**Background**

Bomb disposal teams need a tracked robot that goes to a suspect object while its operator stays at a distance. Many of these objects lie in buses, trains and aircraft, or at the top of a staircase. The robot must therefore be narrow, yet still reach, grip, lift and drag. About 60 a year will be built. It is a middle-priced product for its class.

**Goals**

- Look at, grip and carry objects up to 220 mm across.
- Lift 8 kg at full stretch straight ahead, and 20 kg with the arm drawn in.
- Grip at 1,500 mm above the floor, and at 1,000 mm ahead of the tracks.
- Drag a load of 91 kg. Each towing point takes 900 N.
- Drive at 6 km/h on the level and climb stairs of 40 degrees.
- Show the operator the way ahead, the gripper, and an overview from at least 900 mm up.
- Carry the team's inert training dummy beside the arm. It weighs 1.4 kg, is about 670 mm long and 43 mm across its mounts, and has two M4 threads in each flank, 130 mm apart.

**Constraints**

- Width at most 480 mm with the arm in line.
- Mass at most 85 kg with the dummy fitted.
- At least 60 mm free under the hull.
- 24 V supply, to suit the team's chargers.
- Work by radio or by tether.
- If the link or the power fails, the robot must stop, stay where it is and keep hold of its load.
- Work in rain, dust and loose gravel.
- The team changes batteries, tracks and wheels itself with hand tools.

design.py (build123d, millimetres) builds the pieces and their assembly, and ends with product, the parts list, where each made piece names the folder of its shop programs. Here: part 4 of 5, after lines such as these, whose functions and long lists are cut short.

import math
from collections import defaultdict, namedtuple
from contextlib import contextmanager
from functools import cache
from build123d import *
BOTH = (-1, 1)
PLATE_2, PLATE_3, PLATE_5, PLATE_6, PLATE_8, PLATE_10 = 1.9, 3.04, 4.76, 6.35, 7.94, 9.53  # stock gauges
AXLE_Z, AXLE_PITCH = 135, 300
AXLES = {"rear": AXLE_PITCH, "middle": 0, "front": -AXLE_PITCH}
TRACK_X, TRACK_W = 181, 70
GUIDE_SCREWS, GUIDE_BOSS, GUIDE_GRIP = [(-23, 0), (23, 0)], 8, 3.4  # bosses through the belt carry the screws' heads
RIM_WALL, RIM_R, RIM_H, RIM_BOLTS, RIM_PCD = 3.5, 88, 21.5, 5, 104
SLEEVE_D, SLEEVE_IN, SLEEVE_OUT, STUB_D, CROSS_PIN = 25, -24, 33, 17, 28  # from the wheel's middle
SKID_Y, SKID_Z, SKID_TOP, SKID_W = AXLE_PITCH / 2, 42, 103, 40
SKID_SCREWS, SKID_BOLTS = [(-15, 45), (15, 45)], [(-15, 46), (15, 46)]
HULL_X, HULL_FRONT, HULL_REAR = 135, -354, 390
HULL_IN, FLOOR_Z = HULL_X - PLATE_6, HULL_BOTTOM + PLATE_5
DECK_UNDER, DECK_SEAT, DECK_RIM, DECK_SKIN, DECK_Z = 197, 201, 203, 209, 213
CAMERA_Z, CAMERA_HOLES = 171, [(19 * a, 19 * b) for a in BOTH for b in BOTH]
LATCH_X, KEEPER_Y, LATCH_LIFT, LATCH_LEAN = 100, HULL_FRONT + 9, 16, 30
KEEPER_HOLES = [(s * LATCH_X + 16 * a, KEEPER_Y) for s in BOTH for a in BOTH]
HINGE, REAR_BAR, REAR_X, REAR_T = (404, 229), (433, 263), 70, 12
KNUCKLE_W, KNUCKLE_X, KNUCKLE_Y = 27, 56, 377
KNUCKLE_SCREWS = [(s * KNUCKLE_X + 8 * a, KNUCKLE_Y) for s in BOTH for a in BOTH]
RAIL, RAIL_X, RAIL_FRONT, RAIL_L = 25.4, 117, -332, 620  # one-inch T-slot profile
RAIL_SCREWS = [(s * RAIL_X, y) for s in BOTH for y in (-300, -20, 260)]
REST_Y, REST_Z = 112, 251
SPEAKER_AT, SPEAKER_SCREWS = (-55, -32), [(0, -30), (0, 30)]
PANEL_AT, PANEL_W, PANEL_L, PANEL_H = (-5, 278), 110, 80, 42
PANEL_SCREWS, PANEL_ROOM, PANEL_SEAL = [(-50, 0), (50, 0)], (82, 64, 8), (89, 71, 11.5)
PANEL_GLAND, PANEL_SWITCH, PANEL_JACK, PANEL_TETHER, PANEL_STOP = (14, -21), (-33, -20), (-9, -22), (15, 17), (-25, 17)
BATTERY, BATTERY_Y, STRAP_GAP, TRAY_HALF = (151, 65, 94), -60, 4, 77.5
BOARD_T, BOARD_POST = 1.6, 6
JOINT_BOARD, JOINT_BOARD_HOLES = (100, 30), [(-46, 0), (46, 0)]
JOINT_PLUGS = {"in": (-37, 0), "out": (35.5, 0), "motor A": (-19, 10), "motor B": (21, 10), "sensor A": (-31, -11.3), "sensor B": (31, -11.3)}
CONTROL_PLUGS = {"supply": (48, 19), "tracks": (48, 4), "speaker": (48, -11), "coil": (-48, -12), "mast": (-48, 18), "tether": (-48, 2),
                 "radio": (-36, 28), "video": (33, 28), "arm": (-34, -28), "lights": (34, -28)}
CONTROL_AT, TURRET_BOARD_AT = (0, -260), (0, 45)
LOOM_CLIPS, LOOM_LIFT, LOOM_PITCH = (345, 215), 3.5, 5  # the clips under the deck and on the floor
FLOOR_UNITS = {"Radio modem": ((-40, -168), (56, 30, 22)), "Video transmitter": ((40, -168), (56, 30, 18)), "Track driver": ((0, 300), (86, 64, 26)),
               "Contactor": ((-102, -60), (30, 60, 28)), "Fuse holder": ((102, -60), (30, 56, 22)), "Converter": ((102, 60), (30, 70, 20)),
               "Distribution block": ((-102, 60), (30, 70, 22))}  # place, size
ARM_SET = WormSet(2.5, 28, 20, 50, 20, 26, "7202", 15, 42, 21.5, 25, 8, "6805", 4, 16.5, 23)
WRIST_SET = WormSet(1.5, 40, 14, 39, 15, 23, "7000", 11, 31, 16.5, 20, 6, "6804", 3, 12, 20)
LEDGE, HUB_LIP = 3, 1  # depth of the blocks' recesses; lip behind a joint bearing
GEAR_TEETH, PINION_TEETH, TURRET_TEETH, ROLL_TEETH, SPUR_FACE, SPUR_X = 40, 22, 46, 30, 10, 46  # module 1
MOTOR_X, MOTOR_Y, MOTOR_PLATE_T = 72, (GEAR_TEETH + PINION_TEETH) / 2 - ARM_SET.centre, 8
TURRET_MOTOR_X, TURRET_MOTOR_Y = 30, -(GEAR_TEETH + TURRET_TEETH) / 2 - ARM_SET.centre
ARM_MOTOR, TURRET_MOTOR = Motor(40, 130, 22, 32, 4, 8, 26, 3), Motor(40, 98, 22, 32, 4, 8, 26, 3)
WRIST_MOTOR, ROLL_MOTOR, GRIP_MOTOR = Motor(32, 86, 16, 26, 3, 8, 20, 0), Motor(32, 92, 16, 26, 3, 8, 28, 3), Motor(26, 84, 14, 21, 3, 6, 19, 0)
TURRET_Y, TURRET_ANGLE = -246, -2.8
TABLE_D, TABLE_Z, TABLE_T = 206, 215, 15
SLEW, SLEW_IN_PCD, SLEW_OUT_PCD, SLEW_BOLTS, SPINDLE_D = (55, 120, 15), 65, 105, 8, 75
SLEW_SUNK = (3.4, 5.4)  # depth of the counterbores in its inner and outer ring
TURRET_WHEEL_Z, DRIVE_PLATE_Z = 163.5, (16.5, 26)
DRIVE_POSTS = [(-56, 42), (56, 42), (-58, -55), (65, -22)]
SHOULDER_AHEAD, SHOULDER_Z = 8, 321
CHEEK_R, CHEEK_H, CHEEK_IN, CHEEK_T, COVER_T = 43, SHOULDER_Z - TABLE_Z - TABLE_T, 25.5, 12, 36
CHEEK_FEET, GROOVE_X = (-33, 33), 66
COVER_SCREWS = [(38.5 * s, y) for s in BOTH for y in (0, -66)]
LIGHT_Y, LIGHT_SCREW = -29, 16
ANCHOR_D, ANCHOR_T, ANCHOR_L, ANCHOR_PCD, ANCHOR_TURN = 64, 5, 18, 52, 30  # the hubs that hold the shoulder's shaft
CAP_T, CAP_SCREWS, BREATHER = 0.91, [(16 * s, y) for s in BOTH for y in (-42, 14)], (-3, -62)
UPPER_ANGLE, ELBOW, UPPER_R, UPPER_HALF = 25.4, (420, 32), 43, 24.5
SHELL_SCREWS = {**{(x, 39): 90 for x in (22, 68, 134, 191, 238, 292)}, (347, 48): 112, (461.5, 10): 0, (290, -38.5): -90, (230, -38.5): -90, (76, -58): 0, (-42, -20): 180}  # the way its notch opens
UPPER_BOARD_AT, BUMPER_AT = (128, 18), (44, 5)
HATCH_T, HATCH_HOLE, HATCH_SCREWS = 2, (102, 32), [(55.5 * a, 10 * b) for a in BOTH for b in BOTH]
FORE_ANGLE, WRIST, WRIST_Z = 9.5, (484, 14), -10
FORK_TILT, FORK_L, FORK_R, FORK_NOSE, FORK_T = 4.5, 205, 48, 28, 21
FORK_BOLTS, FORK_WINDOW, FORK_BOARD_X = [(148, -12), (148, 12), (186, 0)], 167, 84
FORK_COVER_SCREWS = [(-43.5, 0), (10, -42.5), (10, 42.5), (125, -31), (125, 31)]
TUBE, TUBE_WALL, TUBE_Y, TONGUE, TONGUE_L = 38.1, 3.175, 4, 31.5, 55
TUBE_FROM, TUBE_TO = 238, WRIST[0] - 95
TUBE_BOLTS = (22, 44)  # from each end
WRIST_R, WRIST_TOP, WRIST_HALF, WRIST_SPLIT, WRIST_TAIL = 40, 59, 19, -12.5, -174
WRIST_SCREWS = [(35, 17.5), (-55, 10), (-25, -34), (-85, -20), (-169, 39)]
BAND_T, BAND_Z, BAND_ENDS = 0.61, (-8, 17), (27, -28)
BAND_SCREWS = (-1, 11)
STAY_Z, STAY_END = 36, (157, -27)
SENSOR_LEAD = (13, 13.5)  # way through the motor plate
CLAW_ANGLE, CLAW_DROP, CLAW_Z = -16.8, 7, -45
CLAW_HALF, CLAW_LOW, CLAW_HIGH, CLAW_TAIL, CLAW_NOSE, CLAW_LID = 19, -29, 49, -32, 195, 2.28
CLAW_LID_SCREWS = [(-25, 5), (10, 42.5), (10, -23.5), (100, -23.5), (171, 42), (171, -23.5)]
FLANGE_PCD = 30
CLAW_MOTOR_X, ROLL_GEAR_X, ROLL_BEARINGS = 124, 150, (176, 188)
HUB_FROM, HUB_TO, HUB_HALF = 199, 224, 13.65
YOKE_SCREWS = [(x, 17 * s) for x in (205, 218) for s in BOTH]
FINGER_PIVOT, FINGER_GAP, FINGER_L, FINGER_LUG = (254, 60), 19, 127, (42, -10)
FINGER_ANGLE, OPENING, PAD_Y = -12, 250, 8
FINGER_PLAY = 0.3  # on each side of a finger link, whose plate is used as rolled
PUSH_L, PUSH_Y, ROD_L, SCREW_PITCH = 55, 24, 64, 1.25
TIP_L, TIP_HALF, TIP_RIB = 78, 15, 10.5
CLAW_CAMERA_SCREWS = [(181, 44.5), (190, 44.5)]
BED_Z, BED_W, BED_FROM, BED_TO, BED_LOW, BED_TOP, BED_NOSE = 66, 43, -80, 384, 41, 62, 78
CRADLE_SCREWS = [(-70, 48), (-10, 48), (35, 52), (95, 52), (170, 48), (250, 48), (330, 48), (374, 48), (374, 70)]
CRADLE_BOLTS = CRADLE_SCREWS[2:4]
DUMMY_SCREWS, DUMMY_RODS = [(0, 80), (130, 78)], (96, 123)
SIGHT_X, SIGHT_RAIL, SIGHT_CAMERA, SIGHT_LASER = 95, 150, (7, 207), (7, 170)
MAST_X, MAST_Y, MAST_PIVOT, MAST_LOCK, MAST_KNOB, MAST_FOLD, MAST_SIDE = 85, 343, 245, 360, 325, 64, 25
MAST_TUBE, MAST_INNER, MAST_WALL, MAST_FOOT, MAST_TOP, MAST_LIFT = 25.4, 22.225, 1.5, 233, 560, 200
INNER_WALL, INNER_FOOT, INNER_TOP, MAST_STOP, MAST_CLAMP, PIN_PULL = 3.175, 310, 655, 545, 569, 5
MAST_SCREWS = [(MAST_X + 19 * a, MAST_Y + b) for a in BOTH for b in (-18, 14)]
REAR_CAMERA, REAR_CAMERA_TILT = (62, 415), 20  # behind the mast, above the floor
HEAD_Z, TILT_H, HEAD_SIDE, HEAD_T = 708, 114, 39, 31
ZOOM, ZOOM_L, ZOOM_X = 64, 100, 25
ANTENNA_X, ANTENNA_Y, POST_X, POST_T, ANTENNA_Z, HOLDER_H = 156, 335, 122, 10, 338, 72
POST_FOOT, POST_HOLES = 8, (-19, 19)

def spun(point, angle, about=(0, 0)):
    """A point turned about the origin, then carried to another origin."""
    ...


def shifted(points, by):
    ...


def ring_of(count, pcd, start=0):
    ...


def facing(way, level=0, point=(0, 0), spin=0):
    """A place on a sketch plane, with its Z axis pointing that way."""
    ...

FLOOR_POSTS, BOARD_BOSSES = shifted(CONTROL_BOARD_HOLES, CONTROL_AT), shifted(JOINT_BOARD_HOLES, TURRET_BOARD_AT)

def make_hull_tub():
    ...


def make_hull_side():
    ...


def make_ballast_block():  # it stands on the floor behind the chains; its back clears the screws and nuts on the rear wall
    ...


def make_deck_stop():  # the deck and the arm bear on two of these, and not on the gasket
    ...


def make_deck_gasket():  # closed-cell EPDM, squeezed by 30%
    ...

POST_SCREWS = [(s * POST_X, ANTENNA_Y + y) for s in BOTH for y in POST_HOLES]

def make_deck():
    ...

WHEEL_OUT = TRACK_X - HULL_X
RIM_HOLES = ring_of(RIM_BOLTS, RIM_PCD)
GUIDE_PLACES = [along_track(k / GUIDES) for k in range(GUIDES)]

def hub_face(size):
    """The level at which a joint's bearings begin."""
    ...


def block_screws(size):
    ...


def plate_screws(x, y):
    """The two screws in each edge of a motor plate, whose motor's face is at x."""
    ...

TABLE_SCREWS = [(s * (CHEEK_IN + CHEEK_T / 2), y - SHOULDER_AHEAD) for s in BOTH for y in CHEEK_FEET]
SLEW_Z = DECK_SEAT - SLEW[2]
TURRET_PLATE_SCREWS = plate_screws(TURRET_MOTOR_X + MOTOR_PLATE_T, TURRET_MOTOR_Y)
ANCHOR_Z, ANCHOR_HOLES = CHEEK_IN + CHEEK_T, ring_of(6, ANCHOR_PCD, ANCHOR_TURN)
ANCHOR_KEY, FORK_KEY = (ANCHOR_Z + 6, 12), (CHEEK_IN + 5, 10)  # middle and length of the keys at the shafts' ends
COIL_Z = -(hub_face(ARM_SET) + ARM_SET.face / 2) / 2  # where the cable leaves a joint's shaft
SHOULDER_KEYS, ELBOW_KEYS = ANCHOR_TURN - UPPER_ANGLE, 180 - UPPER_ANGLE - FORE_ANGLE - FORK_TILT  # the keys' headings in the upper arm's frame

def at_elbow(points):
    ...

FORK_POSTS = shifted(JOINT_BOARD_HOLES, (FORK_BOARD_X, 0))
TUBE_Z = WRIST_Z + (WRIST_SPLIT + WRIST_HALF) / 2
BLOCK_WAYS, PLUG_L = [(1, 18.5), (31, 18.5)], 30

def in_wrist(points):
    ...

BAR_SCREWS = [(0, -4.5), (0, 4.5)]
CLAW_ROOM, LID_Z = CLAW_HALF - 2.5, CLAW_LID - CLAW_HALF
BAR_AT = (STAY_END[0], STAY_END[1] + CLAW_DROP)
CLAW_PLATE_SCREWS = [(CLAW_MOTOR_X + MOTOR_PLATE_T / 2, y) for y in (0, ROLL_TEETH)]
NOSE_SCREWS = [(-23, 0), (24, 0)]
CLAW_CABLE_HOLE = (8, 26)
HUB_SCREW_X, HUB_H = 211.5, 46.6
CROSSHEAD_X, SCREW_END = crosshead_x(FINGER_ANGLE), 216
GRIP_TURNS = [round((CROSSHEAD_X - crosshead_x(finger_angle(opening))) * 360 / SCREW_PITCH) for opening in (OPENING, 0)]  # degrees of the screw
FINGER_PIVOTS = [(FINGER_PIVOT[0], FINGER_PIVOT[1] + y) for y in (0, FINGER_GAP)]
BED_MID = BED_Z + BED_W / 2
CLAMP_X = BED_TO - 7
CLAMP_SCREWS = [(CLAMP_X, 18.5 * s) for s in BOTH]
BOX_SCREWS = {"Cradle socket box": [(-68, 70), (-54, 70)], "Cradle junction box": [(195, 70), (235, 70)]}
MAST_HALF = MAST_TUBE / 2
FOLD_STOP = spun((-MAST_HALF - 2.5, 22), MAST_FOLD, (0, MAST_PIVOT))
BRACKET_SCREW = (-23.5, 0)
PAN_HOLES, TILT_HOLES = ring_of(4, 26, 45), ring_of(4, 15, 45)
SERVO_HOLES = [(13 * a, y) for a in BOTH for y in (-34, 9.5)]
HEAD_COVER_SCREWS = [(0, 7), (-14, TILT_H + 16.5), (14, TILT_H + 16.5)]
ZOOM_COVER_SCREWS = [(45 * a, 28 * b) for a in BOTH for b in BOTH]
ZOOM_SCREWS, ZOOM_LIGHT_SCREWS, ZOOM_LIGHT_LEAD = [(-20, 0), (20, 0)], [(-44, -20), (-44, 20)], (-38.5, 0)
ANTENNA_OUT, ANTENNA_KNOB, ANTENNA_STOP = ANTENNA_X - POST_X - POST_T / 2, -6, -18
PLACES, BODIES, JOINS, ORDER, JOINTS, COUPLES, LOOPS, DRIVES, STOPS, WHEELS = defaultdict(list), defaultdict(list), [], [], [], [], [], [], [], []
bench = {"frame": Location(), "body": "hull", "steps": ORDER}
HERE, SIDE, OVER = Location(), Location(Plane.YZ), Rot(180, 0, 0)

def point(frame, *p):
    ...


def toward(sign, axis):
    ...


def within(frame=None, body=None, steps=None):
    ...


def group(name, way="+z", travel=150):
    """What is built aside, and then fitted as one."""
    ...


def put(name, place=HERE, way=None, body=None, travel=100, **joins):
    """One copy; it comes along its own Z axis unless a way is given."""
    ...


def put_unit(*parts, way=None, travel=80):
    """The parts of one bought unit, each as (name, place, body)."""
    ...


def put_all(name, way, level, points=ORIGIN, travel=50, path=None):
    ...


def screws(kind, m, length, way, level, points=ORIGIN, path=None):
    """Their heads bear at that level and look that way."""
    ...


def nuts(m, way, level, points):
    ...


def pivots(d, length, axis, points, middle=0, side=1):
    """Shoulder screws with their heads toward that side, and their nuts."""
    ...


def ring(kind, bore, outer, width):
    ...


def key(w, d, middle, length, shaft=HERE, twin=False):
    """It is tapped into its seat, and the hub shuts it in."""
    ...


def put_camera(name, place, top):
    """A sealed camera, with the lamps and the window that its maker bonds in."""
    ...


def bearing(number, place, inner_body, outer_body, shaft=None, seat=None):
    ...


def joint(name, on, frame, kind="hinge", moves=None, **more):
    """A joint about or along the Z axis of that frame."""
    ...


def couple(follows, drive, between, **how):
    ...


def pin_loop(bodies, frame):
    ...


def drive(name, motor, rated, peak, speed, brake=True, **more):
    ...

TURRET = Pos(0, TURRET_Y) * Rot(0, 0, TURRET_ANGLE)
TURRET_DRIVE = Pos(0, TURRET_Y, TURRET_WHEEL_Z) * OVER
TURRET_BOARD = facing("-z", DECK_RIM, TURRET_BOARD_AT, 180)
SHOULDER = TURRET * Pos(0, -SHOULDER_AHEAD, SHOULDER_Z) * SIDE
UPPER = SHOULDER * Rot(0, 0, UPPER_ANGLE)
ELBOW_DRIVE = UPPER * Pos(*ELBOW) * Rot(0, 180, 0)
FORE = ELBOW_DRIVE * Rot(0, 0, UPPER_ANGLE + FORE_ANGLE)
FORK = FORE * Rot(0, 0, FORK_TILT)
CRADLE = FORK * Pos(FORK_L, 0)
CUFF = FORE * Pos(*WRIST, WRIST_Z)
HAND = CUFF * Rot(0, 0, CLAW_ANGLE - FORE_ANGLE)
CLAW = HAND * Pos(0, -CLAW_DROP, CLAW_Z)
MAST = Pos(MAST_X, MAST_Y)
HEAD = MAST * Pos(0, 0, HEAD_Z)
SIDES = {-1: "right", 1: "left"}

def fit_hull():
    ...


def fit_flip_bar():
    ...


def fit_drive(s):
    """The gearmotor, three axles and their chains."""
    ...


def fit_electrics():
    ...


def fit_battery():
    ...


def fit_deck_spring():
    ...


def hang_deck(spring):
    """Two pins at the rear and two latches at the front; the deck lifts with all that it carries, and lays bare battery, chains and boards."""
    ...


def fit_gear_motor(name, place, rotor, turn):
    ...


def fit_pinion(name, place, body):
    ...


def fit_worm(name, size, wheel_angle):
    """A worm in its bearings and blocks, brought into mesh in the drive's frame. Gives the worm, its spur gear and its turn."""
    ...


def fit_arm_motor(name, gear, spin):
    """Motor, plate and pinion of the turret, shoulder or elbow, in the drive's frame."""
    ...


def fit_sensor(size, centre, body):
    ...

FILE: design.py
def fit_upper_arm():
    hub, motors = hub_face(ARM_SET), {}
    axes = (("shoulder", "turret", (0, 0), SHOULDER_KEYS, UPPER), ("elbow", "forearm", ELBOW, ELBOW_KEYS, ELBOW_DRIVE))
    with within(UPPER, "upper arm"):
        shell, shafts = put("Right arm shell"), []
        for name, body, centre, angle, frame in axes:
            inner = bearing("6805", facing("+z", HUB_LIP - UPPER_HALF, centre), body, "upper arm", seat=shell)[0]
            with group(name + " gearing"):
                with within(UPPER * facing("+z", 0, centre, angle), body):
                    shafts.append(put(name.title() + " shaft", press=inner))
                    key(ARM_SET.key, ARM_SET.shaft, 0, ARM_SET.face, twin=True)
                    put(ring("Grommet", 4.2, 5.2, 9), facing("+y", 5.5, (0, COIL_Z)), glue=shafts[-1])
                    wheel = put("Arm worm wheel")
                with within(frame):
                    screw, gear, spin = fit_worm(name, ARM_SET, angle if name == "shoulder" else -angle)
            couple(name + " worm", name, [screw, wheel], ratio=ARM_SET.teeth)  # the shoulder's wheel stands with the turret, and its worm walks round it
            with within(frame):
                motors[name] = fit_arm_motor(name, gear, spin)
        with group("left arm shell"):
            shell = put("Left arm shell")
            for (_, body, centre, _, _), shaft in zip(axes, shafts):
                bearing("6805", facing("-z", UPPER_HALF - HUB_LIP, centre), body, "upper arm", shaft, shell)
                fit_sensor(ARM_SET, centre, body)
        screws("Cap", 4, 25, "-z", -15, SHELL_SCREWS)
        for s in BOTH:
            for m, points in ((4, block_screws(ARM_SET)), (3, plate_screws(MOTOR_X, MOTOR_Y))):
                screws("Countersunk", m, 8, toward(s, "z"), s * UPPER_HALF, points + at_elbow(points))
        put("Arm bumper", facing("+y", UPPER_R, BUMPER_AT))
        with within(UPPER * Pos(*UPPER_BOARD_AT, UPPER_HALF)):
            with group("board hatch"):
                put("Board hatch")
                put("Joint board", facing("-z", -BOARD_POST))
                screws("Cap", 3, 6, "-z", -BOARD_POST - BOARD_T, JOINT_BOARD_HOLES)
            screws("Button", 3, 6, "+z", HATCH_T, HATCH_SCREWS)
    joint("shoulder", "turret", UPPER, moves="upper arm", range=[-27, 153])
    joint("elbow", "upper arm", UPPER * Pos(*ELBOW), moves="forearm", range=[-242, 28])  # elbow and wrist have their whole ranges with the shoulder raised
    drive("shoulder", motors["shoulder"], 260, 320, 10)  # 12 N m x 40 / 22 x 28 x 0.43
    drive("elbow", motors["elbow"], 160, 215, 16)  # 7.5 N m x 40 / 22 x 28 x 0.43


def fit_turret():
    with within(SHOULDER, "turret"):
        for s, side in SIDES.items():
            out = toward(s, "z")
            put_all("Joint spacer", out, s * (CHEEK_IN - 2))
            put("Turret cheek", Pos(0, 0, s * (CHEEK_IN + CHEEK_T / 2)), out)
            with within(SHOULDER * Rot(0, 0, ANCHOR_TURN) * facing(out)):
                key(ARM_SET.key, ARM_SET.shaft, *ANCHOR_KEY, twin=True)
                put("Shoulder hub", Pos(0, 0, ANCHOR_Z))
                screws("Cap", 6, 16, "+z", ANCHOR_Z + ANCHOR_T, ANCHOR_HOLES)
                put("Shaft nut", Pos(0, 0, ANCHOR_Z + ANCHOR_L))
            put("Turret cover", Rot(0, 90 - 90 * s, 0) * Pos(0, 0, CHEEK_IN + CHEEK_T))
            screws("Cap", 4, 30, out, s * (CHEEK_IN + CHEEK_T + COVER_T - 15), COVER_SCREWS)
            with within(SHOULDER * facing("-x", -CHEEK_R, (LIGHT_Y, s * (CHEEK_IN + CHEEK_T / 2)), 90)):
                JOINS.append([*put_unit(("Turret light", HERE), ("Turret light lens", Pos(0, 0, 6))), "glue"])
                screws("Button", 3, 12, "+z", 6, [(0, -LIGHT_SCREW), (0, LIGHT_SCREW)])
    with within(TURRET * Pos(0, 0, TABLE_Z), "turret"):
        with group("turret plate", "-z"):
            put("Turret plate")
            with group("cable cap"):
                put("Cable cap", Pos(0, 0, TABLE_T))
                put("Breather", Pos(*BREATHER, TABLE_T + CAP_T))
                put("Breather nut", facing("-z", TABLE_T, BREATHER))
            screws("Button", 3, 6, "+z", TABLE_T + CAP_T, CAP_SCREWS)
        screws("Cap", 6, 20, "-z", 8.5, TABLE_SCREWS)


def fit_forearm():
    with within(FORE, "forearm"):
        for s, side, turn in ((1, "Right", HERE), (-1, "Left", OVER)):
            with within(FORK * turn):
                put_all("Joint spacer", "+z", CHEEK_IN - 2)
                key(ARM_SET.key, ARM_SET.shaft, *FORK_KEY, twin=True)
            with within(FORK * turn * Pos(0, 0, CHEEK_IN)):
                put(side + " fork cheek")
                if s > 0:
                    with within(FORE):
                        block = put("Fork block", way="+x")
                        for way in BLOCK_WAYS:
                            put("Arm plug", facing("+x", TUBE_FROM, way), glue=block)  # only the socket is bonded, and the plug pulls out; they are drawn as one
                screws("Cap", 6, 25, "+z", 12, FORK_BOLTS)
                put("Joint board", Pos(FORK_BOARD_X, 0, 7))
                screws("Cap", 3, 6, "+z", 7 + BOARD_T, FORK_POSTS)
                put(side + " fork cover", Pos(0, 0, FORK_T))
                screws("Countersunk", 3, 8, "+z", FORK_T + PLATE_3, FORK_COVER_SCREWS)
        put("Forearm tube", Pos(TUBE_FROM, TUBE_Y, TUBE_Z), "+x")
        with group("wrist and claw", "+x"):
            fit_wrist()
            fit_claw()
        for s in BOTH:
            screws("Button", 8, 16, toward(s, "z"), TUBE_Z + s * TUBE / 2, [(x, TUBE_Y) for b in TUBE_BOLTS for x in (TUBE_FROM + b, TUBE_TO - b)])


def fit_wrist():
    size, line, body = WRIST_SET, (-WRIST_SET.centre, 0), "wrist worm"
    with within(HAND, "hand"):
        shaft = put("Wrist shaft")
        with group("wrist cover"), within(CUFF, "forearm"):
            cover = put("Wrist cover")
            bearing("6804", Pos(0, 0, HUB_LIP - WRIST_HALF), "hand", "forearm", shaft, cover)
        put_all("Wrist spacer", "+z", -hub_face(size))
        key(size.key, size.shaft, 0, size.face)
        with group("wrist gearing"):
            wheel = put("Wrist worm wheel")
            with within(CUFF * Rot(0, 0, 180), "forearm"):
                screw, _, spin = fit_worm("wrist", size, CLAW_ANGLE - FORE_ANGLE)
                sleeve = facing("+x", 51, line, spin)
                put("Wrist coupling", sleeve, body=body)
                with group("wrist motor", "+x"):
                    plate = put("Wrist motor plate", Pos(MOTOR_X, -size.centre))
                    put(ring("Grommet", 1.7, 3.4, MOTOR_PLATE_T), Pos(MOTOR_X, -size.centre) * facing("-x", 0, SENSOR_LEAD), glue=plate)
                    motor = fit_gear_motor("Wrist motor", facing("-x", MOTOR_X, line), body, Rot(0, 0, -spin))
                with within(bench["frame"] * sleeve, body):
                    screws("Set", 4, 6, "+x", 9, [(0, -6), (0, 6)])
    with within(CUFF, "forearm"):
        with group("wrist housing"):
            housing = put("Wrist housing")
            bearing("6804", facing("-z", WRIST_HALF - HUB_LIP), "hand", "forearm", shaft, housing)
            fit_sensor(size, (0, 0), "hand")
            put("Wrist band", way=[(50, -50, 0)])
            screws("Button", 3, 6, "+x", WRIST_R + BAND_T, [(BAND_ENDS[0] - 9, z) for z in BAND_SCREWS])
            screws("Button", 3, 6, "-y", -WRIST_R - BAND_T, [(BAND_ENDS[1] + 4, z) for z in BAND_SCREWS])
        screws("Button", 3, 12, "-z", -WRIST_HALF, WRIST_SCREWS)
        for s in BOTH:
            screws("Countersunk", 3, 6, toward(s, "z"), s * WRIST_HALF, in_wrist(block_screws(size)))
            screws("Countersunk", 3, 8, toward(s, "z"), s * WRIST_HALF, in_wrist(plate_screws(MOTOR_X, -size.centre)))
    joint("wrist", "forearm", CUFF, moves="hand", range=[-80, 190])
    couple(body, "wrist", [screw, wheel], ratio=-size.teeth)
    drive("wrist", motor, 51, 75, 25)  # 3 N m x 40 x 0.43


def fit_claw():
    with within(CLAW, "hand"):
        housing = put("Claw housing", way="-z")
        screws("Cap", 5, 12, "-z", CLAW_HALF - 6, shifted(ring_of(4, FLANGE_PCD, 45), (0, CLAW_DROP)))
        with within(HAND):
            put("Wrist boss")
            put("Cross bar", Pos(*STAY_END))
            put("Claw stay", Pos(0, 0, STAY_Z))
            screws("Button", 8, 20, "+z", STAY_Z + PLATE_6)
            screws("Button", 4, 16, "+z", STAY_Z + PLATE_6, shifted(BAR_SCREWS, STAY_END))
        screws("Button", 4, 12, "-z", CLAW_ROOM, [BAR_AT])
        axis, coupling = facing("+x"), facing("+x", spin=-90)
        with group("roll spindle", [(-72, 0, 0), (0, 0, -50)]):
            spindle = put("Roll spindle", axis, body="claw")
            inner = bearing("608", facing("-x", ROLL_GEAR_X + 7), "grip", "claw", seat=spindle)[0]
            screw = put("Grip screw", coupling, "-x", "grip", press=inner)
            rod = put("Push rod", facing("+x", CROSSHEAD_X - 6), body="push rod")
        bearing("6804", facing("+x", ROLL_BEARINGS[0]), "claw", "hand", spindle, housing)
        put("Roll spacer", facing("+x", ROLL_BEARINGS[0] + 7), body="claw")
        bearing("6804", facing("+x", ROLL_BEARINGS[1]), "claw", "hand", spindle, housing)
        put("Nose plate", facing("+x", CLAW_NOSE))
        screws("Countersunk", 4, 10, "+x", CLAW_NOSE + PLATE_3, NOSE_SCREWS)
        upper, turn = facing("+x", CLAW_MOTOR_X, (ROLL_TEETH, 0)), Rot(0, 0, 180 / ROLL_TEETH)
        with group("claw motors", [(-11, 0, 0), (0, 0, -50)]):
            put("Claw motor plate", Pos(CLAW_MOTOR_X, 0) * Rot(0, 180, 0))
            grip_motor = fit_gear_motor("Grip motor", facing("+x", CLAW_MOTOR_X), "grip", Rot(0, 0, -90))
            put(ring("Thrust washer", 6.2, 14, 1), facing("+x", CLAW_MOTOR_X + MOTOR_PLATE_T))
            roll_motor = fit_gear_motor("Roll motor", upper, "roll motor", turn)
            driver = fit_pinion("Roll pinion", upper * turn * Pos(0, 0, ROLL_GEAR_X - CLAW_MOTOR_X), "roll motor")
        screws("Button", 3, 6, "+z", CLAW_HALF, CLAW_PLATE_SCREWS)
        with within(CLAW * coupling, "grip"):
            screws("Set", 4, 4, "+x", 6, [(0, 139)])
        lid = put("Claw lid", Pos(0, 0, -CLAW_HALF), "-z")
        put(ring("Grommet", 6, 9, 4), facing("-z", 3 - CLAW_HALF, CLAW_CABLE_HOLE), glue=lid)
        screws("Button", 3, 6, "-z", -CLAW_HALF, CLAW_LID_SCREWS + CLAW_PLATE_SCREWS)
        put("Claw camera", Pos(0, 0, -CLAW_HALF), "-z")
        screws("Button", 3, 8, "-z", -CLAW_HALF - 3.5, CLAW_CAMERA_SCREWS)
        with within(body="claw"):
            put("Yoke hub", way="+x")
            for s in BOTH:
                screws("Cap", 5, 16, toward(s, "y"), s * HUB_H / 2, [(HUB_SCREW_X, 0)])
            for s in BOTH:
                put("Yoke plate", facing(toward(s, "z"), s * HUB_HALF))
                screws("Button", 4, 16, toward(s, "z"), s * (HUB_HALF + PLATE_6), YOKE_SCREWS)
        with within(body="push rod"):
            put("Crosshead", Pos(CROSSHEAD_X, 0), "+x")
            screws("Button", 10, 20, "+x", CROSSHEAD_X + 4)
    joint("claw roll", "hand", CLAW * facing("+x", ROLL_BEARINGS[1]), moves="claw")
    joint("roll motor", "hand", CLAW * upper)
    joint("grip", "claw", CLAW * facing("+x", ROLL_GEAR_X), range=GRIP_TURNS)
    joint("push rod", "claw", CLAW * facing("+x", HUB_FROM), "slide", range=[-t * SCREW_PITCH / 360 for t in GRIP_TURNS[::-1]])
    couple("roll motor", "claw roll", [driver, spindle], ratio=-1)
    couple("push rod", "grip", [rod, screw], ratio=-SCREW_PITCH / 360)
    drive("claw roll", roll_motor, 9.5, 12, 60, False)
    drive("grip", grip_motor, 1.3, 2, 2040, **{"with": "claw roll"})  # 200 N at the pads, 6 s a stroke
    fit_finger("upper", CLAW, (-TIP_RIB, TIP_RIB))
    fit_finger("lower", CLAW * OVER, (0,))


def fit_finger(name, frame, ribs):
    inner, outer, tip, push = [f"{name} {part}" for part in ("inner link", "outer link", "tip", "push link")]
    ends = [spun((FINGER_L, 0), FINGER_ANGLE, p) for p in FINGER_PIVOTS]
    foot, lug = (CROSSHEAD_X, PUSH_Y), spun(FINGER_LUG, FINGER_ANGLE, FINGER_PIVOT)
    with within(frame, "claw"):
        for piece, body, pivot in zip(("Inner finger link", "Outer finger link"), (inner, outer), FINGER_PIVOTS):
            for s in BOTH:
                put("Finger spacer", facing(toward(s, "z"), 0, pivot), "+x")
            put(piece, facing("+z", 0, pivot, FINGER_ANGLE), "+x", body)
            pivots(5, round(2 * (HUB_HALF + PLATE_6)), "z", [pivot])
            joint(body, "claw", frame * Pos(*pivot))
        with within(body=tip):
            with group(tip, "+x"), within(frame * Pos(*ends[0])):
                jaw = put(name.title() + " finger tip")
                for z in ribs:
                    put("Finger pad", facing("-y", 5 - PAD_Y, (0, z)), glue=jaw)
            pivots(5, 2 * TIP_HALF, "z", ends)
        with within(body=push):
            for s, z in ((1, 7.9 - PLATE_3), (-1, -7.9)):
                put_all(ring("Thrust washer", 5.1, 10, 0.5), toward(s, "z"), (4 + FINGER_PLAY) * s, [foot, lug])
                put("Push link", facing("+z", z, foot, math.degrees(math.atan2(lug[1] - foot[1], lug[0] - foot[0]))), toward(s, "z"))
            pivots(5, 16, "z", [foot, lug])
    joint(tip, inner, frame * Pos(*ends[0]))
    joint(push, "push rod", frame * Pos(*foot))
    pin_loop([push, inner], frame * Pos(*lug))
    pin_loop([tip, outer], frame * Pos(*ends[1]))


def fit_mast():
    with within(MAST):
        base = put("Mast base")
        stop = pivots(5, 2 * MAST_SIDE, "x", [FOLD_STOP])[0]
        with group("outer mast tube", [(0, -4, 0), (0, 0, 150)]), within(body="mast"):
            tube = put("Outer mast tube")
            put("Mast pad", facing("+y", MAST_HALF, (0, MAST_KNOB)), glue=tube)
        pivots(8, 2 * MAST_SIDE, "x", [(0, MAST_PIVOT)])
        lock = facing("-x", -MAST_SIDE, (0, MAST_LOCK))
        plunger = put_unit(("Mast pin bush", lock), ("Mast pin", lock, "mast pin"))
        put("Star knob", facing("+y", MAST_HALF + PLATE_3 + 18, (0, MAST_KNOB), 45))
        with within(body="mast"):
            with group("rear camera"), within(MAST * Pos(0, 0, REAR_CAMERA[1])):
                put("Rear camera bracket", clamp=tube)
                with within(bench["frame"] * Pos(0, REAR_CAMERA[0]) * Rot(-REAR_CAMERA_TILT, 0, 0) * facing("+y", 18)):
                    put_camera("Drive camera", HERE, 8)
                for s in BOTH:
                    screws("Button", 4, 12, toward(s, "x"), 30 * s, [(REAR_CAMERA[0], 0)])
            screws("Cap", 4, 16, "+x", 9, shifted([BRACKET_SCREW], (0, REAR_CAMERA[1])))
            put("Mast collar")
            inner = put("Inner mast tube", body="mast lift")
            limit = screws("Button", 5, 10, "+x", 18, [(0, MAST_STOP)])[0]
            clamp = put("Star knob", facing("+y", MAST_INNER / 2 + 18, (0, MAST_CLAMP), 45))
        with within(body="mast lift"):
            pan = put_unit(("Pan actuator", Pos(0, 0, INNER_TOP)), ("Pan actuator output", Pos(0, 0, HEAD_Z), "pan"))
            for s in BOTH:
                screws("Button", 5, 10, toward(s, "y"), s * MAST_INNER / 2, [(0, INNER_TOP - 14)])
    with within(HEAD, "pan"):
        put("Head foot")
        screws("Cap", 3, 16, "+z", 12, PAN_HOLES)
        with group("camera head", "+x"):
            yoke = put("Head yoke")
            put(ring("Grommet", 3.2, 6, 4), facing("-x", HEAD_SIDE + 4, (0, 22)), glue=yoke)
            tilt = put_unit(("Tilt actuator", facing("+x", HEAD_SIDE + 4, (0, TILT_H))), ("Tilt actuator output", facing("+x", ZOOM_X, (0, TILT_H)), "tilt"))
            screws("Countersunk", 3, 10, "-x", HEAD_SIDE, shifted(SERVO_HOLES, (0, TILT_H)))
            with within(HEAD * facing("-x", ZOOM_X, (0, TILT_H)), "tilt"):
                housing = put("Zoom housing")
                put(ring("Grommet", 3.2, 6, 4), glue=housing)
                put(ring("Grommet", 1.7, 3.4, 4), facing("-z", 4, ZOOM_LIGHT_LEAD), travel=8, glue=housing)
                screws("Cap", 3, 10, "+z", 4, TILT_HOLES)
                put("Zoom window", facing("-x", 5 - ZOOM_L / 2, (0, ZOOM / 2)), glue=housing)
                JOINS.append([*put_unit(("Mast light", HERE), ("Mast light lens", facing("-x", -ZOOM_L / 2, (0, -6), 90)), way="-x"), "glue"])
                screws("Cap", 3, 12, "-z", -6, ZOOM_LIGHT_SCREWS)
                with group("zoom camera"):
                    put("Zoom camera")
                    put("Zoom cover", Pos(0, 0, ZOOM - PLATE_3))
                    screws("Countersunk", 3, 8, "+z", ZOOM, ZOOM_SCREWS)
                screws("Countersunk", 3, 8, "+z", ZOOM, ZOOM_COVER_SCREWS)
        screws("Cap", 4, 25, "+x", HEAD_SIDE + 16, [(-13, 6), (13, 6)])
        put("Head cover", facing("+x", HEAD_SIDE + HEAD_T))
        screws("Button", 3, 8, "+x", HEAD_SIDE + HEAD_T + PLATE_3, HEAD_COVER_SCREWS)
    joint("mast pin", "deck", MAST * lock, "slide", range=[0, PIN_PULL])
    joint("mast", "deck", MAST * facing("+x", 0, (0, MAST_PIVOT)), range=[0, MAST_FOLD], after={"shoulder": 65, "mast pin": PIN_PULL}, holds_by=[plunger[1], tube])
    joint("mast lift", "mast", MAST * Pos(0, 0, MAST_TOP), "slide", range=[0, MAST_LIFT], holds_by=[clamp, inner])
    joint("pan", "mast lift", HEAD)
    joint("tilt", "pan", HEAD * facing("+x", HEAD_SIDE, (0, TILT_H)), range=[-90, 90])
    STOPS.extend([{"joint": "mast", "at": 0, "between": [tube, base]}, {"joint": "mast", "at": MAST_FOLD, "between": [tube, stop]},
                  *[{"joint": "mast pin", "at": end, "between": plunger} for end in (0, PIN_PULL)],
                  *[{"joint": "mast lift", "at": end, "between": [inner, limit]} for end in (0, MAST_LIFT)]])
    drive("pan", pan, 1.5, 3, 60, False)
    drive("tilt", tilt, 1.5, 3, 60, False)


def fit_antenna(s):
    top = Pos(s * ANTENNA_X, ANTENNA_Y, ANTENNA_Z)
    put("Antenna post", facing("+x", s * POST_X, (ANTENNA_Y, DECK_Z)))
    with within(top * Rot(0, 0, 90 - 90 * s)):
        put("Antenna arm", way="+x")
        screws("Cap", 4, 20, "+x", 13 - ANTENNA_OUT, [(0, ANTENNA_STOP)])
        if s < 0:
            put_all("Wing knob", "-x", -ANTENNA_OUT - POST_T, [(0, ANTENNA_KNOB)])
        else:
            screws("Button", 6, 16, "-x", -ANTENNA_OUT - POST_T, [(0, ANTENNA_KNOB)])
    with within(top):
        put(ring("Washer", 13, 24, 2.5))
        holder = put("Antenna holder", Pos(0, 0, 2.5))
        antenna = put("Antenna" if s < 0 else "Video antenna", Pos(0, 0, HOLDER_H))
    with within(top * Pos(0, 0, HOLDER_H) * Rot(0, 180, 0)):
        JOINS.append([put("Antenna clamp", way="-z", travel=180, clamp=holder), antenna, "clamp"])
        screws("Cap", 4, 12, "-y", -5, [(21, 0)])

def fit_deck():
    size = ARM_SET
    deck = put("Deck")
    with within(Pos(0, TURRET_Y)):
        put(ring("Seal", SPINDLE_D, 90, 8), Pos(0, 0, DECK_Z - 8), press=deck)  # shaft seals are drawn without the oversize of their rubber rims
        put_unit(("Slewing bearing outer ring", Pos(0, 0, SLEW_Z)), ("Slewing bearing inner ring", Pos(0, 0, SLEW_Z) * Rot(0, 0, TURRET_ANGLE), "turret"), way="-z")
        screws("Cap", 5, 16, "-z", SLEW_Z + SLEW_SUNK[1], ring_of(SLEW_BOLTS, SLEW_OUT_PCD))
    for s, side in SIDES.items():
        middle = (s * RAIL_X, DECK_Z + RAIL / 2)
        with group(side + " rail"):
            put("Deck rail", facing("+y", RAIL_FRONT, middle))
            for p in RAIL_SCREWS:
                if p[0] * s > 0:
                    put("Slot nut", Pos(*p, DECK_Z + 2.2), "+y")
            for end, y in ((-1, RAIL_FRONT), (1, RAIL_FRONT + RAIL_L)):
                put("Rail cap", facing(toward(end, "y"), y, middle))
                screws("Button", 6, 12, toward(end, "y"), y + end * PLATE_3, [middle])
        put("Deck knuckle", facing("+x", s * KNUCKLE_X, HINGE), "+z")
        put("Latch keeper", facing("-y", HULL_FRONT, (s * LATCH_X, 0)))
    screws("Cap", 5, 22, "-z", DECK_UNDER, RAIL_SCREWS)
    screws("Cap", 5, 25, "-z", DECK_UNDER, KNUCKLE_SCREWS)
    screws("Button", 4, 8, "+z", DECK_Z + 1.5, KEEPER_HOLES)
    put("Arm rest", Pos(0, REST_Y, DECK_Z))
    screws("Cap", 6, 16, "-z", DECK_SKIN, [(0, REST_Y)])
    put("Rest bumper", Pos(0, REST_Y, REST_Z))
    put("Joint board", TURRET_BOARD)
    screws("Cap", 3, 6, "-z", DECK_RIM - BOARD_T, BOARD_BOSSES)
    put("Loom clip", facing("-z", DECK_UNDER, (0, LOOM_CLIPS[0])), glue=deck)
    put(ring("Grommet", 3.2, 6, 4), Pos(*SPEAKER_AT, DECK_SKIN), glue=deck)
    put("Speaker box", Pos(*SPEAKER_AT, DECK_Z))
    screws("Cap", 4, 12, "-z", DECK_SKIN, shifted(SPEAKER_SCREWS, SPEAKER_AT))
    with group("connector box"), within(Pos(*PANEL_AT, DECK_Z)):
        put("Connector box")
        put("Box seal", Pos(0, 0, 0.65), "-z")
        for name, p in (("Cable gland", PANEL_GLAND), ("Power switch", PANEL_SWITCH), ("Video socket", PANEL_JACK), ("Tether socket", PANEL_TETHER), ("Stop button", PANEL_STOP)):
            put(name, Pos(*p, PANEL_H))
    screws("Cap", 4, 25, "-z", DECK_UNDER, shifted(PANEL_SCREWS, PANEL_AT))
    with within(TURRET_DRIVE * Rot(0, 0, -TURRET_ANGLE), "turret"):
        put("Turret spindle", way="-z")
        key(size.key, size.shaft, 0, size.face)
    with group("arm"):
        fit_upper_arm()
        fit_turret()
        fit_forearm()
    with within(TURRET, "turret"):
        screws("Cap", 5, 35, "-z", SLEW_Z + SLEW_SUNK[0], ring_of(SLEW_BOLTS, SLEW_IN_PCD, 22.5))
    with within(TURRET_DRIVE):
        top, bottom = DRIVE_PLATE_Z
        put_all(ring("Spacer", 6.4, 12, DECK_UNDER - TURRET_WHEEL_Z + top), "+z", TURRET_WHEEL_Z - DECK_UNDER, DRIVE_POSTS)
        with group("turret drive"):
            put("Turret drive plate")
            fit_sensor(size, (0, 0), "turret")
            with group("turret gearing", "-z"):
                wheel = put("Arm worm wheel", Rot(0, 0, -TURRET_ANGLE), body="turret")
                screw, gear, spin = fit_worm("turret", size, -TURRET_ANGLE)
            screws("Countersunk", 4, 10, "+z", bottom, block_screws(size))
            motor = fit_arm_motor("turret", gear, spin)
            screws("Countersunk", 3, 10, "+z", bottom, TURRET_PLATE_SCREWS)
        put_all(ring("Washer", 6.4, 12, 1.6), "+z", bottom, DRIVE_POSTS)
        screws("Cap", 6, 70, "+z", bottom + 1.6, DRIVE_POSTS)
        put("Shaft nut", Pos(0, 0, top), body="turret")
    joint("turret", "deck", TURRET * Pos(0, 0, SLEW_Z), range=[-120 - TURRET_ANGLE, 120 - TURRET_ANGLE])
    couple("turret worm", "turret", [screw, wheel], ratio=size.teeth)
    drive("turret", motor, 104, 130, 12)  # 10 N m x 40 / 46 x 28 x 0.43
    with group("mast"):
        fit_mast()
    screws("Cap", 5, 25, "-z", DECK_UNDER, MAST_SCREWS)
    for s, side in SIDES.items():
        with group(side + " antenna", toward(s, "x")):
            fit_antenna(s)
        screws("Cap", 5, 16, "+z", DECK_Z + POST_FOOT, [p for p in POST_SCREWS if p[0] * s > 0], [(0, 0, 20), (100 * s, 0, 0)])


def fit_track(s):
    """The wheels stand in their track, and the set slides on to the three axles."""
    side, out, tyres = SIDES[s], toward(s, "x"), {}
    hubs = {name: facing(out, s * TRACK_X, (y, AXLE_Z), s * (90 if y else -90)) for name, y in AXLES.items()}
    skids = [facing(out, s * HULL_X, (a * SKID_Y, SKID_TOP), 90 - 90 * s) for a in BOTH]
    for frame in skids:
        with within(frame):
            put("Skid bracket")
            screws("Button", 5, 12, "+z", 5, SKID_SCREWS)
    with group(side + " track", out):
        for name, frame in hubs.items():
            with group(f"{side} {name} wheel", out), within(frame, f"{side} {name} wheel"):
                sleeve = put("Coupler sleeve")
                put("Coupler disc", weld=sleeve)  # TIG, all round
                put("Rim half", facing("-z", -PLATE_3 / 2))
                tyres[name] = put("Drive tyre" if name == "rear" else "Tyre")
                put("Rim half", facing("+z", PLATE_3 / 2))
                screws("Hex bolt", 6, 20, "+z", PLATE_3 / 2 + RIM_WALL, RIM_HOLES)
                nuts(6, "-z", -PLATE_3 / 2 - RIM_WALL, RIM_HOLES)
        for frame in skids:
            with within(frame):
                put("Skid shoe", Pos(0, 0, WHEEL_OUT), "-y")
        with within(facing("+x", s * TRACK_X, (0, AXLE_Z))):
            for place in GUIDE_PLACES:
                with within(bench["frame"] * place):
                    put("Track guide", way="-z")
            with group(side + " belt", travel=100):
                track = put("Track", way="poured", overmould=put("Track cord"))  # the rubber is pressed round the cord in its mould
            for place in GUIDE_PLACES:
                with within(bench["frame"] * place):
                    put_all("Guide screw", "-z", -GUIDE_GRIP, GUIDE_SCREWS)  # the heads seat on the bosses and squeeze the belt by 15%
    for name, frame in hubs.items():
        with within(frame * facing("+x", SLEEVE_D / 2, (0, CROSS_PIN)), f"{side} {name} wheel"):
            pin = put("Wheel pin", way=[(0, 0, 35), (0, 20, 0)])
            put("Wheel clip", way=[(-14, 0, 0), (0, 20, 0)], clamp=pin)
    WHEELS.append([f"{side} rear wheel", tyres["rear"]])
    for frame in skids:
        with within(frame):
            screws("Cap", 5, 16, "+y", 5, SKID_BOLTS)
    couple(f"{side} front wheel", f"{side} rear wheel", [tyres["front"], tyres["rear"]], belt=track)


def fit_robot():
    fit_hull()
    fit_flip_bar()
    fit_electrics()
    spring = fit_deck_spring()
    for s in BOTH:
        fit_drive(s)
    fit_battery()
    with group("deck"), within(body="deck"):
        fit_deck()
    hang_deck(spring)
    for s in BOTH:
        fit_track(s)
    fit_cradle()


def fit_cradle():
    half = BED_W / 2 + PLATE_3
    with within(CRADLE * Pos(0, 0, BED_MID), "forearm"), group("cradle"):
        put("Cradle bed")
        put("Dummy tool", way="+y")
        for s in BOTH:
            put("Cradle side", Pos(0, 0, BED_W / 2 if s > 0 else -half), toward(s, "z"))
            screws("Button", 4, 8, toward(s, "z"), s * half, [p for p in CRADLE_SCREWS if p not in CRADLE_BOLTS] + DUMMY_SCREWS)
        screws("Button", 6, 12, "+z", half, CRADLE_BOLTS)
        put("Cradle arm", Pos(0, 0, -BED_MID), "-z")
        screws("Cap", 6, 30, "-z", CHEEK_IN + FORK_T + PLATE_3 - BED_MID, CRADLE_BOLTS)
        put("Cradle clamp", Pos(CLAMP_X, 0), "+y")
        screws("Cap", 3, 30, "+y", 100, shifted(CLAMP_SCREWS, (3, 0)))
        put("Cradle socket box", Pos(0, 0, half))
        screws("Cap", 3, 25, "+z", half + 22, BOX_SCREWS["Cradle socket box"])
        put("Cradle junction box", Pos(0, 0, -half), "-z")
        screws("Cap", 3, 25, "-z", -half - 22, BOX_SCREWS["Cradle junction box"])
        with group("sight", "+y"):
            put("Sight bracket", Pos(SIGHT_X, 0))
            put_camera("Sight camera", facing("+x", SIGHT_X + 10, SIGHT_CAMERA[::-1]), 66)
            put("Sight pointer", facing("+x", SIGHT_X + 10, SIGHT_LASER[::-1]))
            screws("Cap", 6, 30, "-x", SIGHT_X - 10, [SIGHT_CAMERA[::-1], SIGHT_LASER[::-1]])
        put("Wing knob", facing("+z", 28, (SIGHT_X, SIGHT_RAIL - 5.5), 60))
    with within(CRADLE, "forearm"):
        put_all(ring("Washer", 17, 45, 6), "+z", BED_Z - PLATE_3)  # DIN 6340
        screws("Hex bolt", 16, 70, "+z", BED_Z - PLATE_3 + 6)


def copies(name, piece):
    return [place * piece for place in PLACES[name]]


# ---------------------------------------------------------------- Cables

CABLES = []


def via(body, frame, *corners):
    return [(body, Vector(point(frame, *corner))) for corner in corners]


def cable(d, *runs, finish="black rubber", bend=3.2):
    """Straight runs between the corners; bend is their radius in diameters, where there is room for it."""
    bodies, points = zip(*[corner for run in runs for corner in run])
    legs = [b - a for a, b in zip(points, points[1:])]
    wanted = [0, *[bend * d * math.tan(math.radians(a.get_angle(b)) / 2) for a, b in zip(legs, legs[1:])], 0]
    shares = [min(1, 0.98 * leg.length / max(a + b, 0.01)) for leg, a, b in zip(legs, wanted, wanted[1:])]
    backs = [want * min(shares[max(k - 1, 0):k + 1]) for k, want in enumerate(wanted)]
    through = []
    for k, leg in enumerate(legs):
        way = leg.normalized()
        ends = [(bodies[k], points[k] + way * backs[k]), (bodies[k + 1], points[k + 1] - way * backs[k + 1])]
        short = (ends[0][1] - ends[1][1]).length < 1
        through += [[body, [round(v, 2) for v in p], [round(v, 4) for v in way]] for body, p in ([ends[k > 0]] if short else ends)]
    CABLES.append({"d": d, "finish": finish, "through": through})


def hull_cable(d, *corners, **more):
    cable(d, via("hull", HERE, *corners), **more)


def on_unit(name, x=0, y=0):
    (a, b), (_, _, h) = FLOOR_UNITS[name]
    return a + x, b + y, FLOOR_Z + h


def over(a, b, z, x=None):
    """From a to b at that height; along the hull's side at x, if that is given."""
    return [a, (a[0], a[1], z), *[(x, p[1], z) for p in (a, b) if x and p[0] != x], (b[0], b[1], z), b]


def plug(name, rise=0, x=0, y=0):
    """A point on or over a plug of a joint board, from the board's middle."""
    return JOINT_PLUGS[name][0] + x, JOINT_PLUGS[name][1] + y, BOARD_T + rise


LOOM_Z = DECK_UNDER - LOOM_LIFT


def lane_of(lane):
    """Where a lead of the loom lies: across the clips, above the floor, and along the hull's side. Lanes count from the middle, the right ones negative."""
    side, k = math.copysign(1, lane), abs(lane)
    return side * LOOM_PITCH * (k - 0.5), FLOOR_Z + LOOM_LIFT + 4.5 * min(3, (9 - k) // 2), side * (120.5 + 4.5 * (k % 2))


def loom(d, lane, on_deck, in_hull, before=(), **more):
    """A lead from the deck: through the clip at its hinge, in a slack loop that lets it open, and forward beneath the gearmotors."""
    x, z, _ = lane_of(lane)
    flat = FLOOR_Z + LOOM_LIFT
    cable(d, *before, via("deck", HERE, *on_deck, (x, 326, LOOM_Z), (x, 374, LOOM_Z)),
          via("hull", HERE, (x, 374, 125), (x, 258, 125), (x, 258, flat), (x, 195, flat), (x, 150, z), *in_hull), **more)


def beside(lane, y):
    """From beneath the gearmotors to the hull's side, and along it to y."""
    (x, z, wall), turn = lane_of(lane), 110 + 4.5 * (abs(lane) % 2)
    return [(x, turn, z), (wall, turn, z), (wall, y, z)]


def to_plug(lane, end, top=104):
    x, z, _ = lane_of(lane)
    return [*beside(lane, end[1]), (math.copysign(100, x), end[1], z), (math.copysign(70, x), end[1], top), (*end[:2], top), end]


def to_unit(lane, name, offset):
    """Into the inner side of a unit behind the battery, the back of one beside it, or the outer side of one before it."""
    (x, z, _), ((a, b), (w, length, _)) = lane_of(lane), FLOOR_UNITS[name]
    if b > BATTERY_Y:
        return [(x, b + offset, z), (a - math.copysign(w / 2, a), b + offset, z)]
    if b == BATTERY_Y:
        return [*beside(lane, 8), (a + offset, -12, z), (a + offset, b + length / 2, z)]
    return [*beside(lane, b + offset), (a + math.copysign(w / 2, a), b + offset, z)]


def down(start, z=186):
    return [start, (*start[:2], z)]


def wire_hull():
    pole_z = FLOOR_Z + PLATE_2 + BATTERY[2] + 6
    poles = [(62, BATTERY_Y + s * BATTERY[1] / 2 + 20 * a, pole_z) for s in BOTH for a in BOTH]
    control = {name: (*shifted([p], CONTROL_AT)[0], FLOOR_Z + BOARD_POST + BOARD_T) for name, p in CONTROL_PLUGS.items()}
    turret = {name: point(TURRET_BOARD, *plug(name)) for name in JOINT_PLUGS}
    switch, stop, tether, jack = [(*p, DECK_Z + PANEL_H - 14) for p in shifted([PANEL_SWITCH, PANEL_STOP, PANEL_TETHER, PANEL_JACK], PANEL_AT)]

    def near(terminal, x, y):
        return terminal[0] + x, terminal[1] + y, terminal[2]

    def to_board(x, y, name):
        """From the turret, back along the deck's underside."""
        end = turret[name]
        return [(x, y, LOOM_Z), (x, -8, LOOM_Z), (x, end[1], 186), (*end[:2], 186), end]

    # Battery and drive rail, with their returns
    hull_cable(4, *over(poles[1], poles[2], 190), finish="red rubber")
    hull_cable(4, *over(poles[0], on_unit("Fuse holder", 4, -20), 190), finish="red rubber")
    hull_cable(4, *over(on_unit("Fuse holder", -2, 22), on_unit("Contactor", 2, 22), 181), finish="red rubber")
    hull_cable(4, (-92, -30, 90), (-92, 25, 90), finish="red rubber")
    hull_cable(4, *over(poles[3], on_unit("Distribution block", 11, -25), 188.5, -91))
    for y, x, end, finish in ((25, -58, 324, "red rubber"), (31, -64, 312, "black rubber")):
        start = on_unit("Distribution block", 11, y)
        hull_cable(4, start, (*start[:2], 177), (x, start[1], 177), (x, end, 177), (x, end, 88), (-43, end, 88), finish=finish)
    hull_cable(3, (-87, 45, 80), (87, 45, 80))
    for s in BOTH:
        hull_cable(6, (43 * s, 280, 86), (62 * s, 280, 86), (62 * s, 145, 86), (62 * s, 145, AXLE_Z - 17))
    loom(4.5, -1, [*down(turret["in"], 183), (30, 225, 183), (0, 270, 178)], to_unit(-1, "Distribution block", 10))
    # Logic rail, stop circuit and charger
    loom(3, 2, down(switch, 182), to_unit(2, "Fuse holder", 10), finish="red rubber")
    loom(3, 1, down(near(switch, -3, 3.5)), to_unit(1, "Converter", 10), finish="red rubber")
    cable(2, via("deck", HERE, *over(near(switch, 2, 4), stop, 228)))
    cable(2, via("deck", HERE, *over(near(switch, 4, -1), near(tether, -4, 0), 222)))
    loom(2, -2, down(near(stop, -4, 0)), to_unit(-2, "Contactor", -10))
    hull_cable(2, (-112, -90, 99), (-112, control["coil"][1], 99), (*control["coil"][:2], 99), control["coil"])
    hull_cable(3, on_unit("Converter", 0, -28), (102, 32, 104), (122, 0, 104), (122, control["supply"][1], 104), (*control["supply"][:2], 104), control["supply"])
    # Signals
    hull_cable(3, (43, 320, 97), (125, 320, 97), (125, control["tracks"][1], 97), (*control["tracks"][:2], 97), control["tracks"])
    hull_cable(3, *over(control["radio"], on_unit("Radio modem", -18, -8), 109))
    hull_cable(3, *over(control["video"], on_unit("Video transmitter", 18, -8), 109))
    hull_cable(3, *over((15, HULL_FRONT + 34, CAMERA_Z - 24), on_unit("Video transmitter", -15, -4), 112))
    loom(3, -4, down(tether), to_plug(-4, control["tether"]))
    loom(3, 3, [*down((*SPEAKER_AT, DECK_Z), 197), (58, 15, 203), (58, 190, LOOM_Z), (36, 240, 188)], to_plug(3, control["speaker"]))
    loom(3, 4, down(jack), to_unit(4, "Video transmitter", 9))
    loom(2, -6, [*down(near(turret["in"], 1.5, 4.5), 188), (-20, 225, 188)], to_plug(-6, control["arm"]))
    loom(2, 7, down(near(turret["in"], -1.5, 4.5), 190), to_unit(7, "Video transmitter", -9))
    # The turret's motor, sensor and lights
    cable(3, via("deck", HERE, (TURRET_MOTOR_X - TURRET_MOTOR.length, -153, TURRET_WHEEL_Z + 8), (-80, -153, TURRET_WHEEL_Z + 8), *to_board(-80, -153, "motor B")))
    cable(2, via("deck", HERE, (-19, TURRET_Y + 19, 150), (-70, TURRET_Y + 19, 150), *to_board(-70, TURRET_Y + 19, "sensor B")))
    for s, lane in ((-1, -8), (1, -7)):
        cheek, groove, y = s * (CHEEK_IN + CHEEK_T / 2), TABLE_Z + TABLE_T - 3, TURRET_Y - 5 + s
        lamp = [via("turret", SHOULDER, (-CHEEK_R, LIGHT_Y - 6, cheek), (-25, LIGHT_Y - 6, cheek), (-25, LIGHT_Y - 6, 50 * s), (-1.5, -75, 58 * s)),
                via("turret", TURRET, (58 * s, -9.5, groove), (s - 1.5, -2.5, groove))]
        loom(1.6, lane, [(s - 1.5, TURRET_Y - 2.5, 127), (-75, y, 127), (-75, y, LOOM_Z), (s - 85, -200, LOOM_Z), (s - 85, 280, LOOM_Z)], to_plug(lane, near(control["lights"], 0, s), 108), lamp)
    wire_deck(control["mast"])
    wire_arm(to_board(-75, TURRET_Y + 1.5, "out")[::-1])


def wire_deck(mast_plug):
    """The four leads that loop out of the connector box's gland, and those in the camera head."""
    def gland(a, b, top):
        x, y = shifted([(PANEL_GLAND[0] + 2.4 * a, PANEL_GLAND[1] + 2.4 * b)], PANEL_AT)[0]
        return down((x, y, top), 184 + 2 * b)

    lens = MAST * Pos(0, *REAR_CAMERA) * Rot(-REAR_CAMERA_TILT, 0, 0)
    head = [via("mast lift", MAST, (-21, 0, INNER_TOP + 15), (-44, 0, INNER_TOP + 15)), via("mast", MAST, (-44, -20, 500), (-44, 25, 470), (-44, 55, 520), (-51, 20, 555), (-51, -25, 510))]
    loom(4, -3, [(34, 300, 340), *gland(-1, 1, 305)], to_plug(-3, mast_plug), head)
    loom(3, 6, [(27, 392, 385), (34, 375, 340), (48, 310, 300), *gland(1, 1, 300)], to_unit(6, "Video transmitter", 9), [via("mast", lens, (-24, -12, 12), (-52, -12, 12))])
    for s, unit in ((-1, "Radio modem"), (1, "Video transmitter")):
        foot = (s * ANTENNA_X, ANTENNA_Y)
        loom(3, 5 * s, [(*foot, ANTENNA_Z + HOLDER_H - 36), (*foot, 290), (s * 128, 305, 250), (9 + s * 66, 236, 262), (9 + s * 40, 244, 296), *gland(s, -1, 296)], to_unit(5 * s, unit, -9))
    cable(3, via("pan", HEAD, (0, 0, 0), (0, 0, 22), (56, 0, 22), (56, 0, TILT_H - 38)))
    cable(3, via("tilt", HEAD, (HEAD_SIDE + 14, 0, TILT_H), (ZOOM_X - 10, 0, TILT_H)))
    cable(1.5, via("tilt", HEAD, (ZOOM_X, ZOOM_LIGHT_LEAD[0], TILT_H), (ZOOM_X - 8, ZOOM_LIGHT_LEAD[0], TILT_H), (ZOOM_X - 12, -28, TILT_H + 12)))


def wire_arm(from_board):
    z, out = COIL_Z, GROOVE_X + 2.5
    upper = UPPER * facing("-z", ARM_SET.room - 3, UPPER_BOARD_AT)
    right, left = [FORK * turn * Pos(FORK_BOARD_X, 0, CHEEK_IN + 7) for turn in (HERE, OVER)]
    elbow, groove = UPPER * facing("+z", 0, ELBOW, ELBOW_KEYS), TABLE_Z + TABLE_T - 3

    def coil(centre, *angles):
        """A loose turn beside a worm wheel, which winds up as the joint turns."""
        return via("upper arm", UPPER, *[(*spun((33, 0), angle, centre), z) for angle in angles])

    # Through the turret's spindle, the shoulder's shaft and the elbow's shaft
    cable(4, via("deck", HERE, *from_board, (*from_board[-1][:2], 122), (2.5, TURRET_Y + 1.5, 122)),
          via("turret", TURRET, (2.5, 1.5, groove), (-out, 1.5 - SHOULDER_AHEAD, groove)), via("turret", SHOULDER, (0, 2.5, -out)),
          via("turret", UPPER * Rot(0, 0, SHOULDER_KEYS), (0, -3.8, z), (0, 30, z)), coil((0, 0), *range(135, 331, 39), 385),
          via("upper arm", UPPER, (60, 14, z)), via("upper arm", upper, plug("in", 24), plug("in")))
    cable(4, via("upper arm", upper, plug("out"), plug("out", 30)), via("upper arm", UPPER, (210, 30.5, -18), (328, 30.5, -18), (346, 36, -17), (360, 37, z)),
          coil(ELBOW, *range(165, -100, -42)), via("forearm", elbow, (0, 30, z), (0, -3.8, z)),
          via("forearm", FORK, (-2.5, 1, 44.2)), via("forearm", right, plug("in", 10, -8), plug("in")))
    cable(3.5, via("forearm", right, plug("out"), plug("out", 10, -8, -5)), via("forearm", FORK, (0.5, -3, 44.2), (0.5, -3, -44.2)), via("forearm", left, plug("in", 10, -8), plug("in")))
    # In the upper arm
    cable(3.5, via("upper arm", upper, plug("motor A"), plug("motor A", 17)), via("upper arm", UPPER, (196, 11, 0), (196, MOTOR_Y + 18, 0)))
    cable(3.5, via("upper arm", upper, plug("motor B"), plug("motor B", 11.5)), via("upper arm", UPPER, (ELBOW[0] - MOTOR_X - ARM_MOTOR.length, 10, 5.5)))
    cable(2, via("upper arm", upper, plug("sensor A"), plug("sensor A", 13)), via("upper arm", UPPER, (60, 14, 13.5), (24.7, 11, 13.5)))
    cable(2, via("upper arm", upper, plug("sensor B"), plug("sensor B", 13)),
          via("upper arm", UPPER, (185, 29, 4), (212, 30.5, 18), (328, 30.5, 18), (346, 36, 17), (360, 37, 13.5), (ELBOW[0] - 26.5, 37, 13.5)))
    # From the boards in the fork to the plugs in its block
    (low, side), (high, _), tail, window, inside = *BLOCK_WAYS, (WRIST_SET.centre, 8), FORK_WINDOW - 2, TUBE_FROM - PLUG_L
    for name, d, y, level in (("motor A", 3, 3.5, 43.5), ("sensor A", 2, -4, 44), ("motor B", 2.5, 0, 41)):
        cable(d, via("forearm", right, plug(name), plug(name, 9.5, 3)), via("forearm", FORK, (132, y, level), (window, y, level)),
              via("forearm", FORE, (window - 2, 15, side), (window - 2, high + y / 2, side), (inside, high + y / 2, side)))
    for name, y in (("motor A", 2), ("motor B", -2)):
        cable(3, via("forearm", left, plug(name), plug(name, 9.5, 3)), via("forearm", FORK, (132, y, -43.5), (window, y, -43.5)),
              via("forearm", FORE, (window, low + y, side), (inside, low + y, side)))
    # Along the forearm: into the wrist's tail, and in a loose loop round the wrist and under the cross bar to the claw's camera box
    cable(6, via("forearm", FORE, (TUBE_FROM, high, side), (TUBE_FROM + 22, high, side)), via("forearm", CUFF, (WRIST_TAIL - 22, *tail), (-MOTOR_X - WRIST_MOTOR.length, *tail)), bend=5)
    lead, lid, rear = (WRIST_SET.centre - SENSOR_LEAD[0], SENSOR_LEAD[1]), -CLAW_HALF, CLAW_MOTOR_X - ROLL_MOTOR.length
    cable(1.6, via("forearm", CUFF, (-152, tail[0] - 9.7, 10.1), (-148, *lead), (-62, *lead), (-57, 24.5, 10), (-21.9, 9.8, 10)))
    cable(8, via("forearm", FORE, (TUBE_FROM, low, side), (TUBE_FROM + 8, low, side), (TUBE_TO - 40, 8, 52)),
          via("hand", HAND, (-8, -4, STAY_Z + 19), (70, -26, STAY_Z + 14), (128, -46, STAY_Z + 8)),
          via("hand", CLAW, (128, -44, lid - 16), (40, -12, lid - 24), (36, 32, lid - 28), (92, 30, lid - 28)), bend=5)
    cable(5.5, via("hand", CLAW, (120, 36, lid - 19), (70, 46, lid - 17), (CLAW_CABLE_HOLE[0] + 10, 50, lid - 24), (*CLAW_CABLE_HOLE, lid - 14), (*CLAW_CABLE_HOLE, 4), (rear, CLAW_CABLE_HOLE[1], 4)))
    cable(2, via("hand", CLAW, (rear, 20, 4), (20, 20, 4), (20, 0, 4), (CLAW_MOTOR_X - GRIP_MOTOR.length, 0, 4)))
    # To the cradle's camera and pointer
    bed, box = CRADLE * Pos(0, 0, BED_MID), -BED_W / 2 - PLATE_3 - 15
    cable(3, via("forearm", FORE, (TUBE_FROM, high + 1, side + 2.5), (TUBE_FROM + 20, high + 1, side + 6)), via("forearm", bed, (135, 48, box - 4), (178, 48, box)), bend=20)
    for (across, up), edge, x in ((SIGHT_CAMERA, 23, 186), (SIGHT_LASER, 9.5, 200)):
        cable(3, via("forearm", bed, (x, 80, box), (x, 112, box), (SIGHT_X - 40, 157, box + 14), (SIGHT_X - 40, 157, across + 12), (SIGHT_X - 22, up - 6, across + edge + 12),
                     (SIGHT_X + 6, up, across + edge + 12), (SIGHT_X + 16, up, across + edge)), bend=8)


if __name__ == "__main__":
    fit_robot()
    wire_hull()
    assembly = Compound(children=[
        *copies("Hull tub", make_hull_tub()),  # Hull tub
        *copies("Hull side", make_hull_side()),  # Hull side
        *copies("Ballast block", make_ballast_block()),  # Ballast block
        *copies("Deck stop", make_deck_stop()),  # Deck stop
        *copies("Deck gasket", make_deck_gasket()),  # Deck gasket
        *copies("Deck", make_deck()),  # Deck
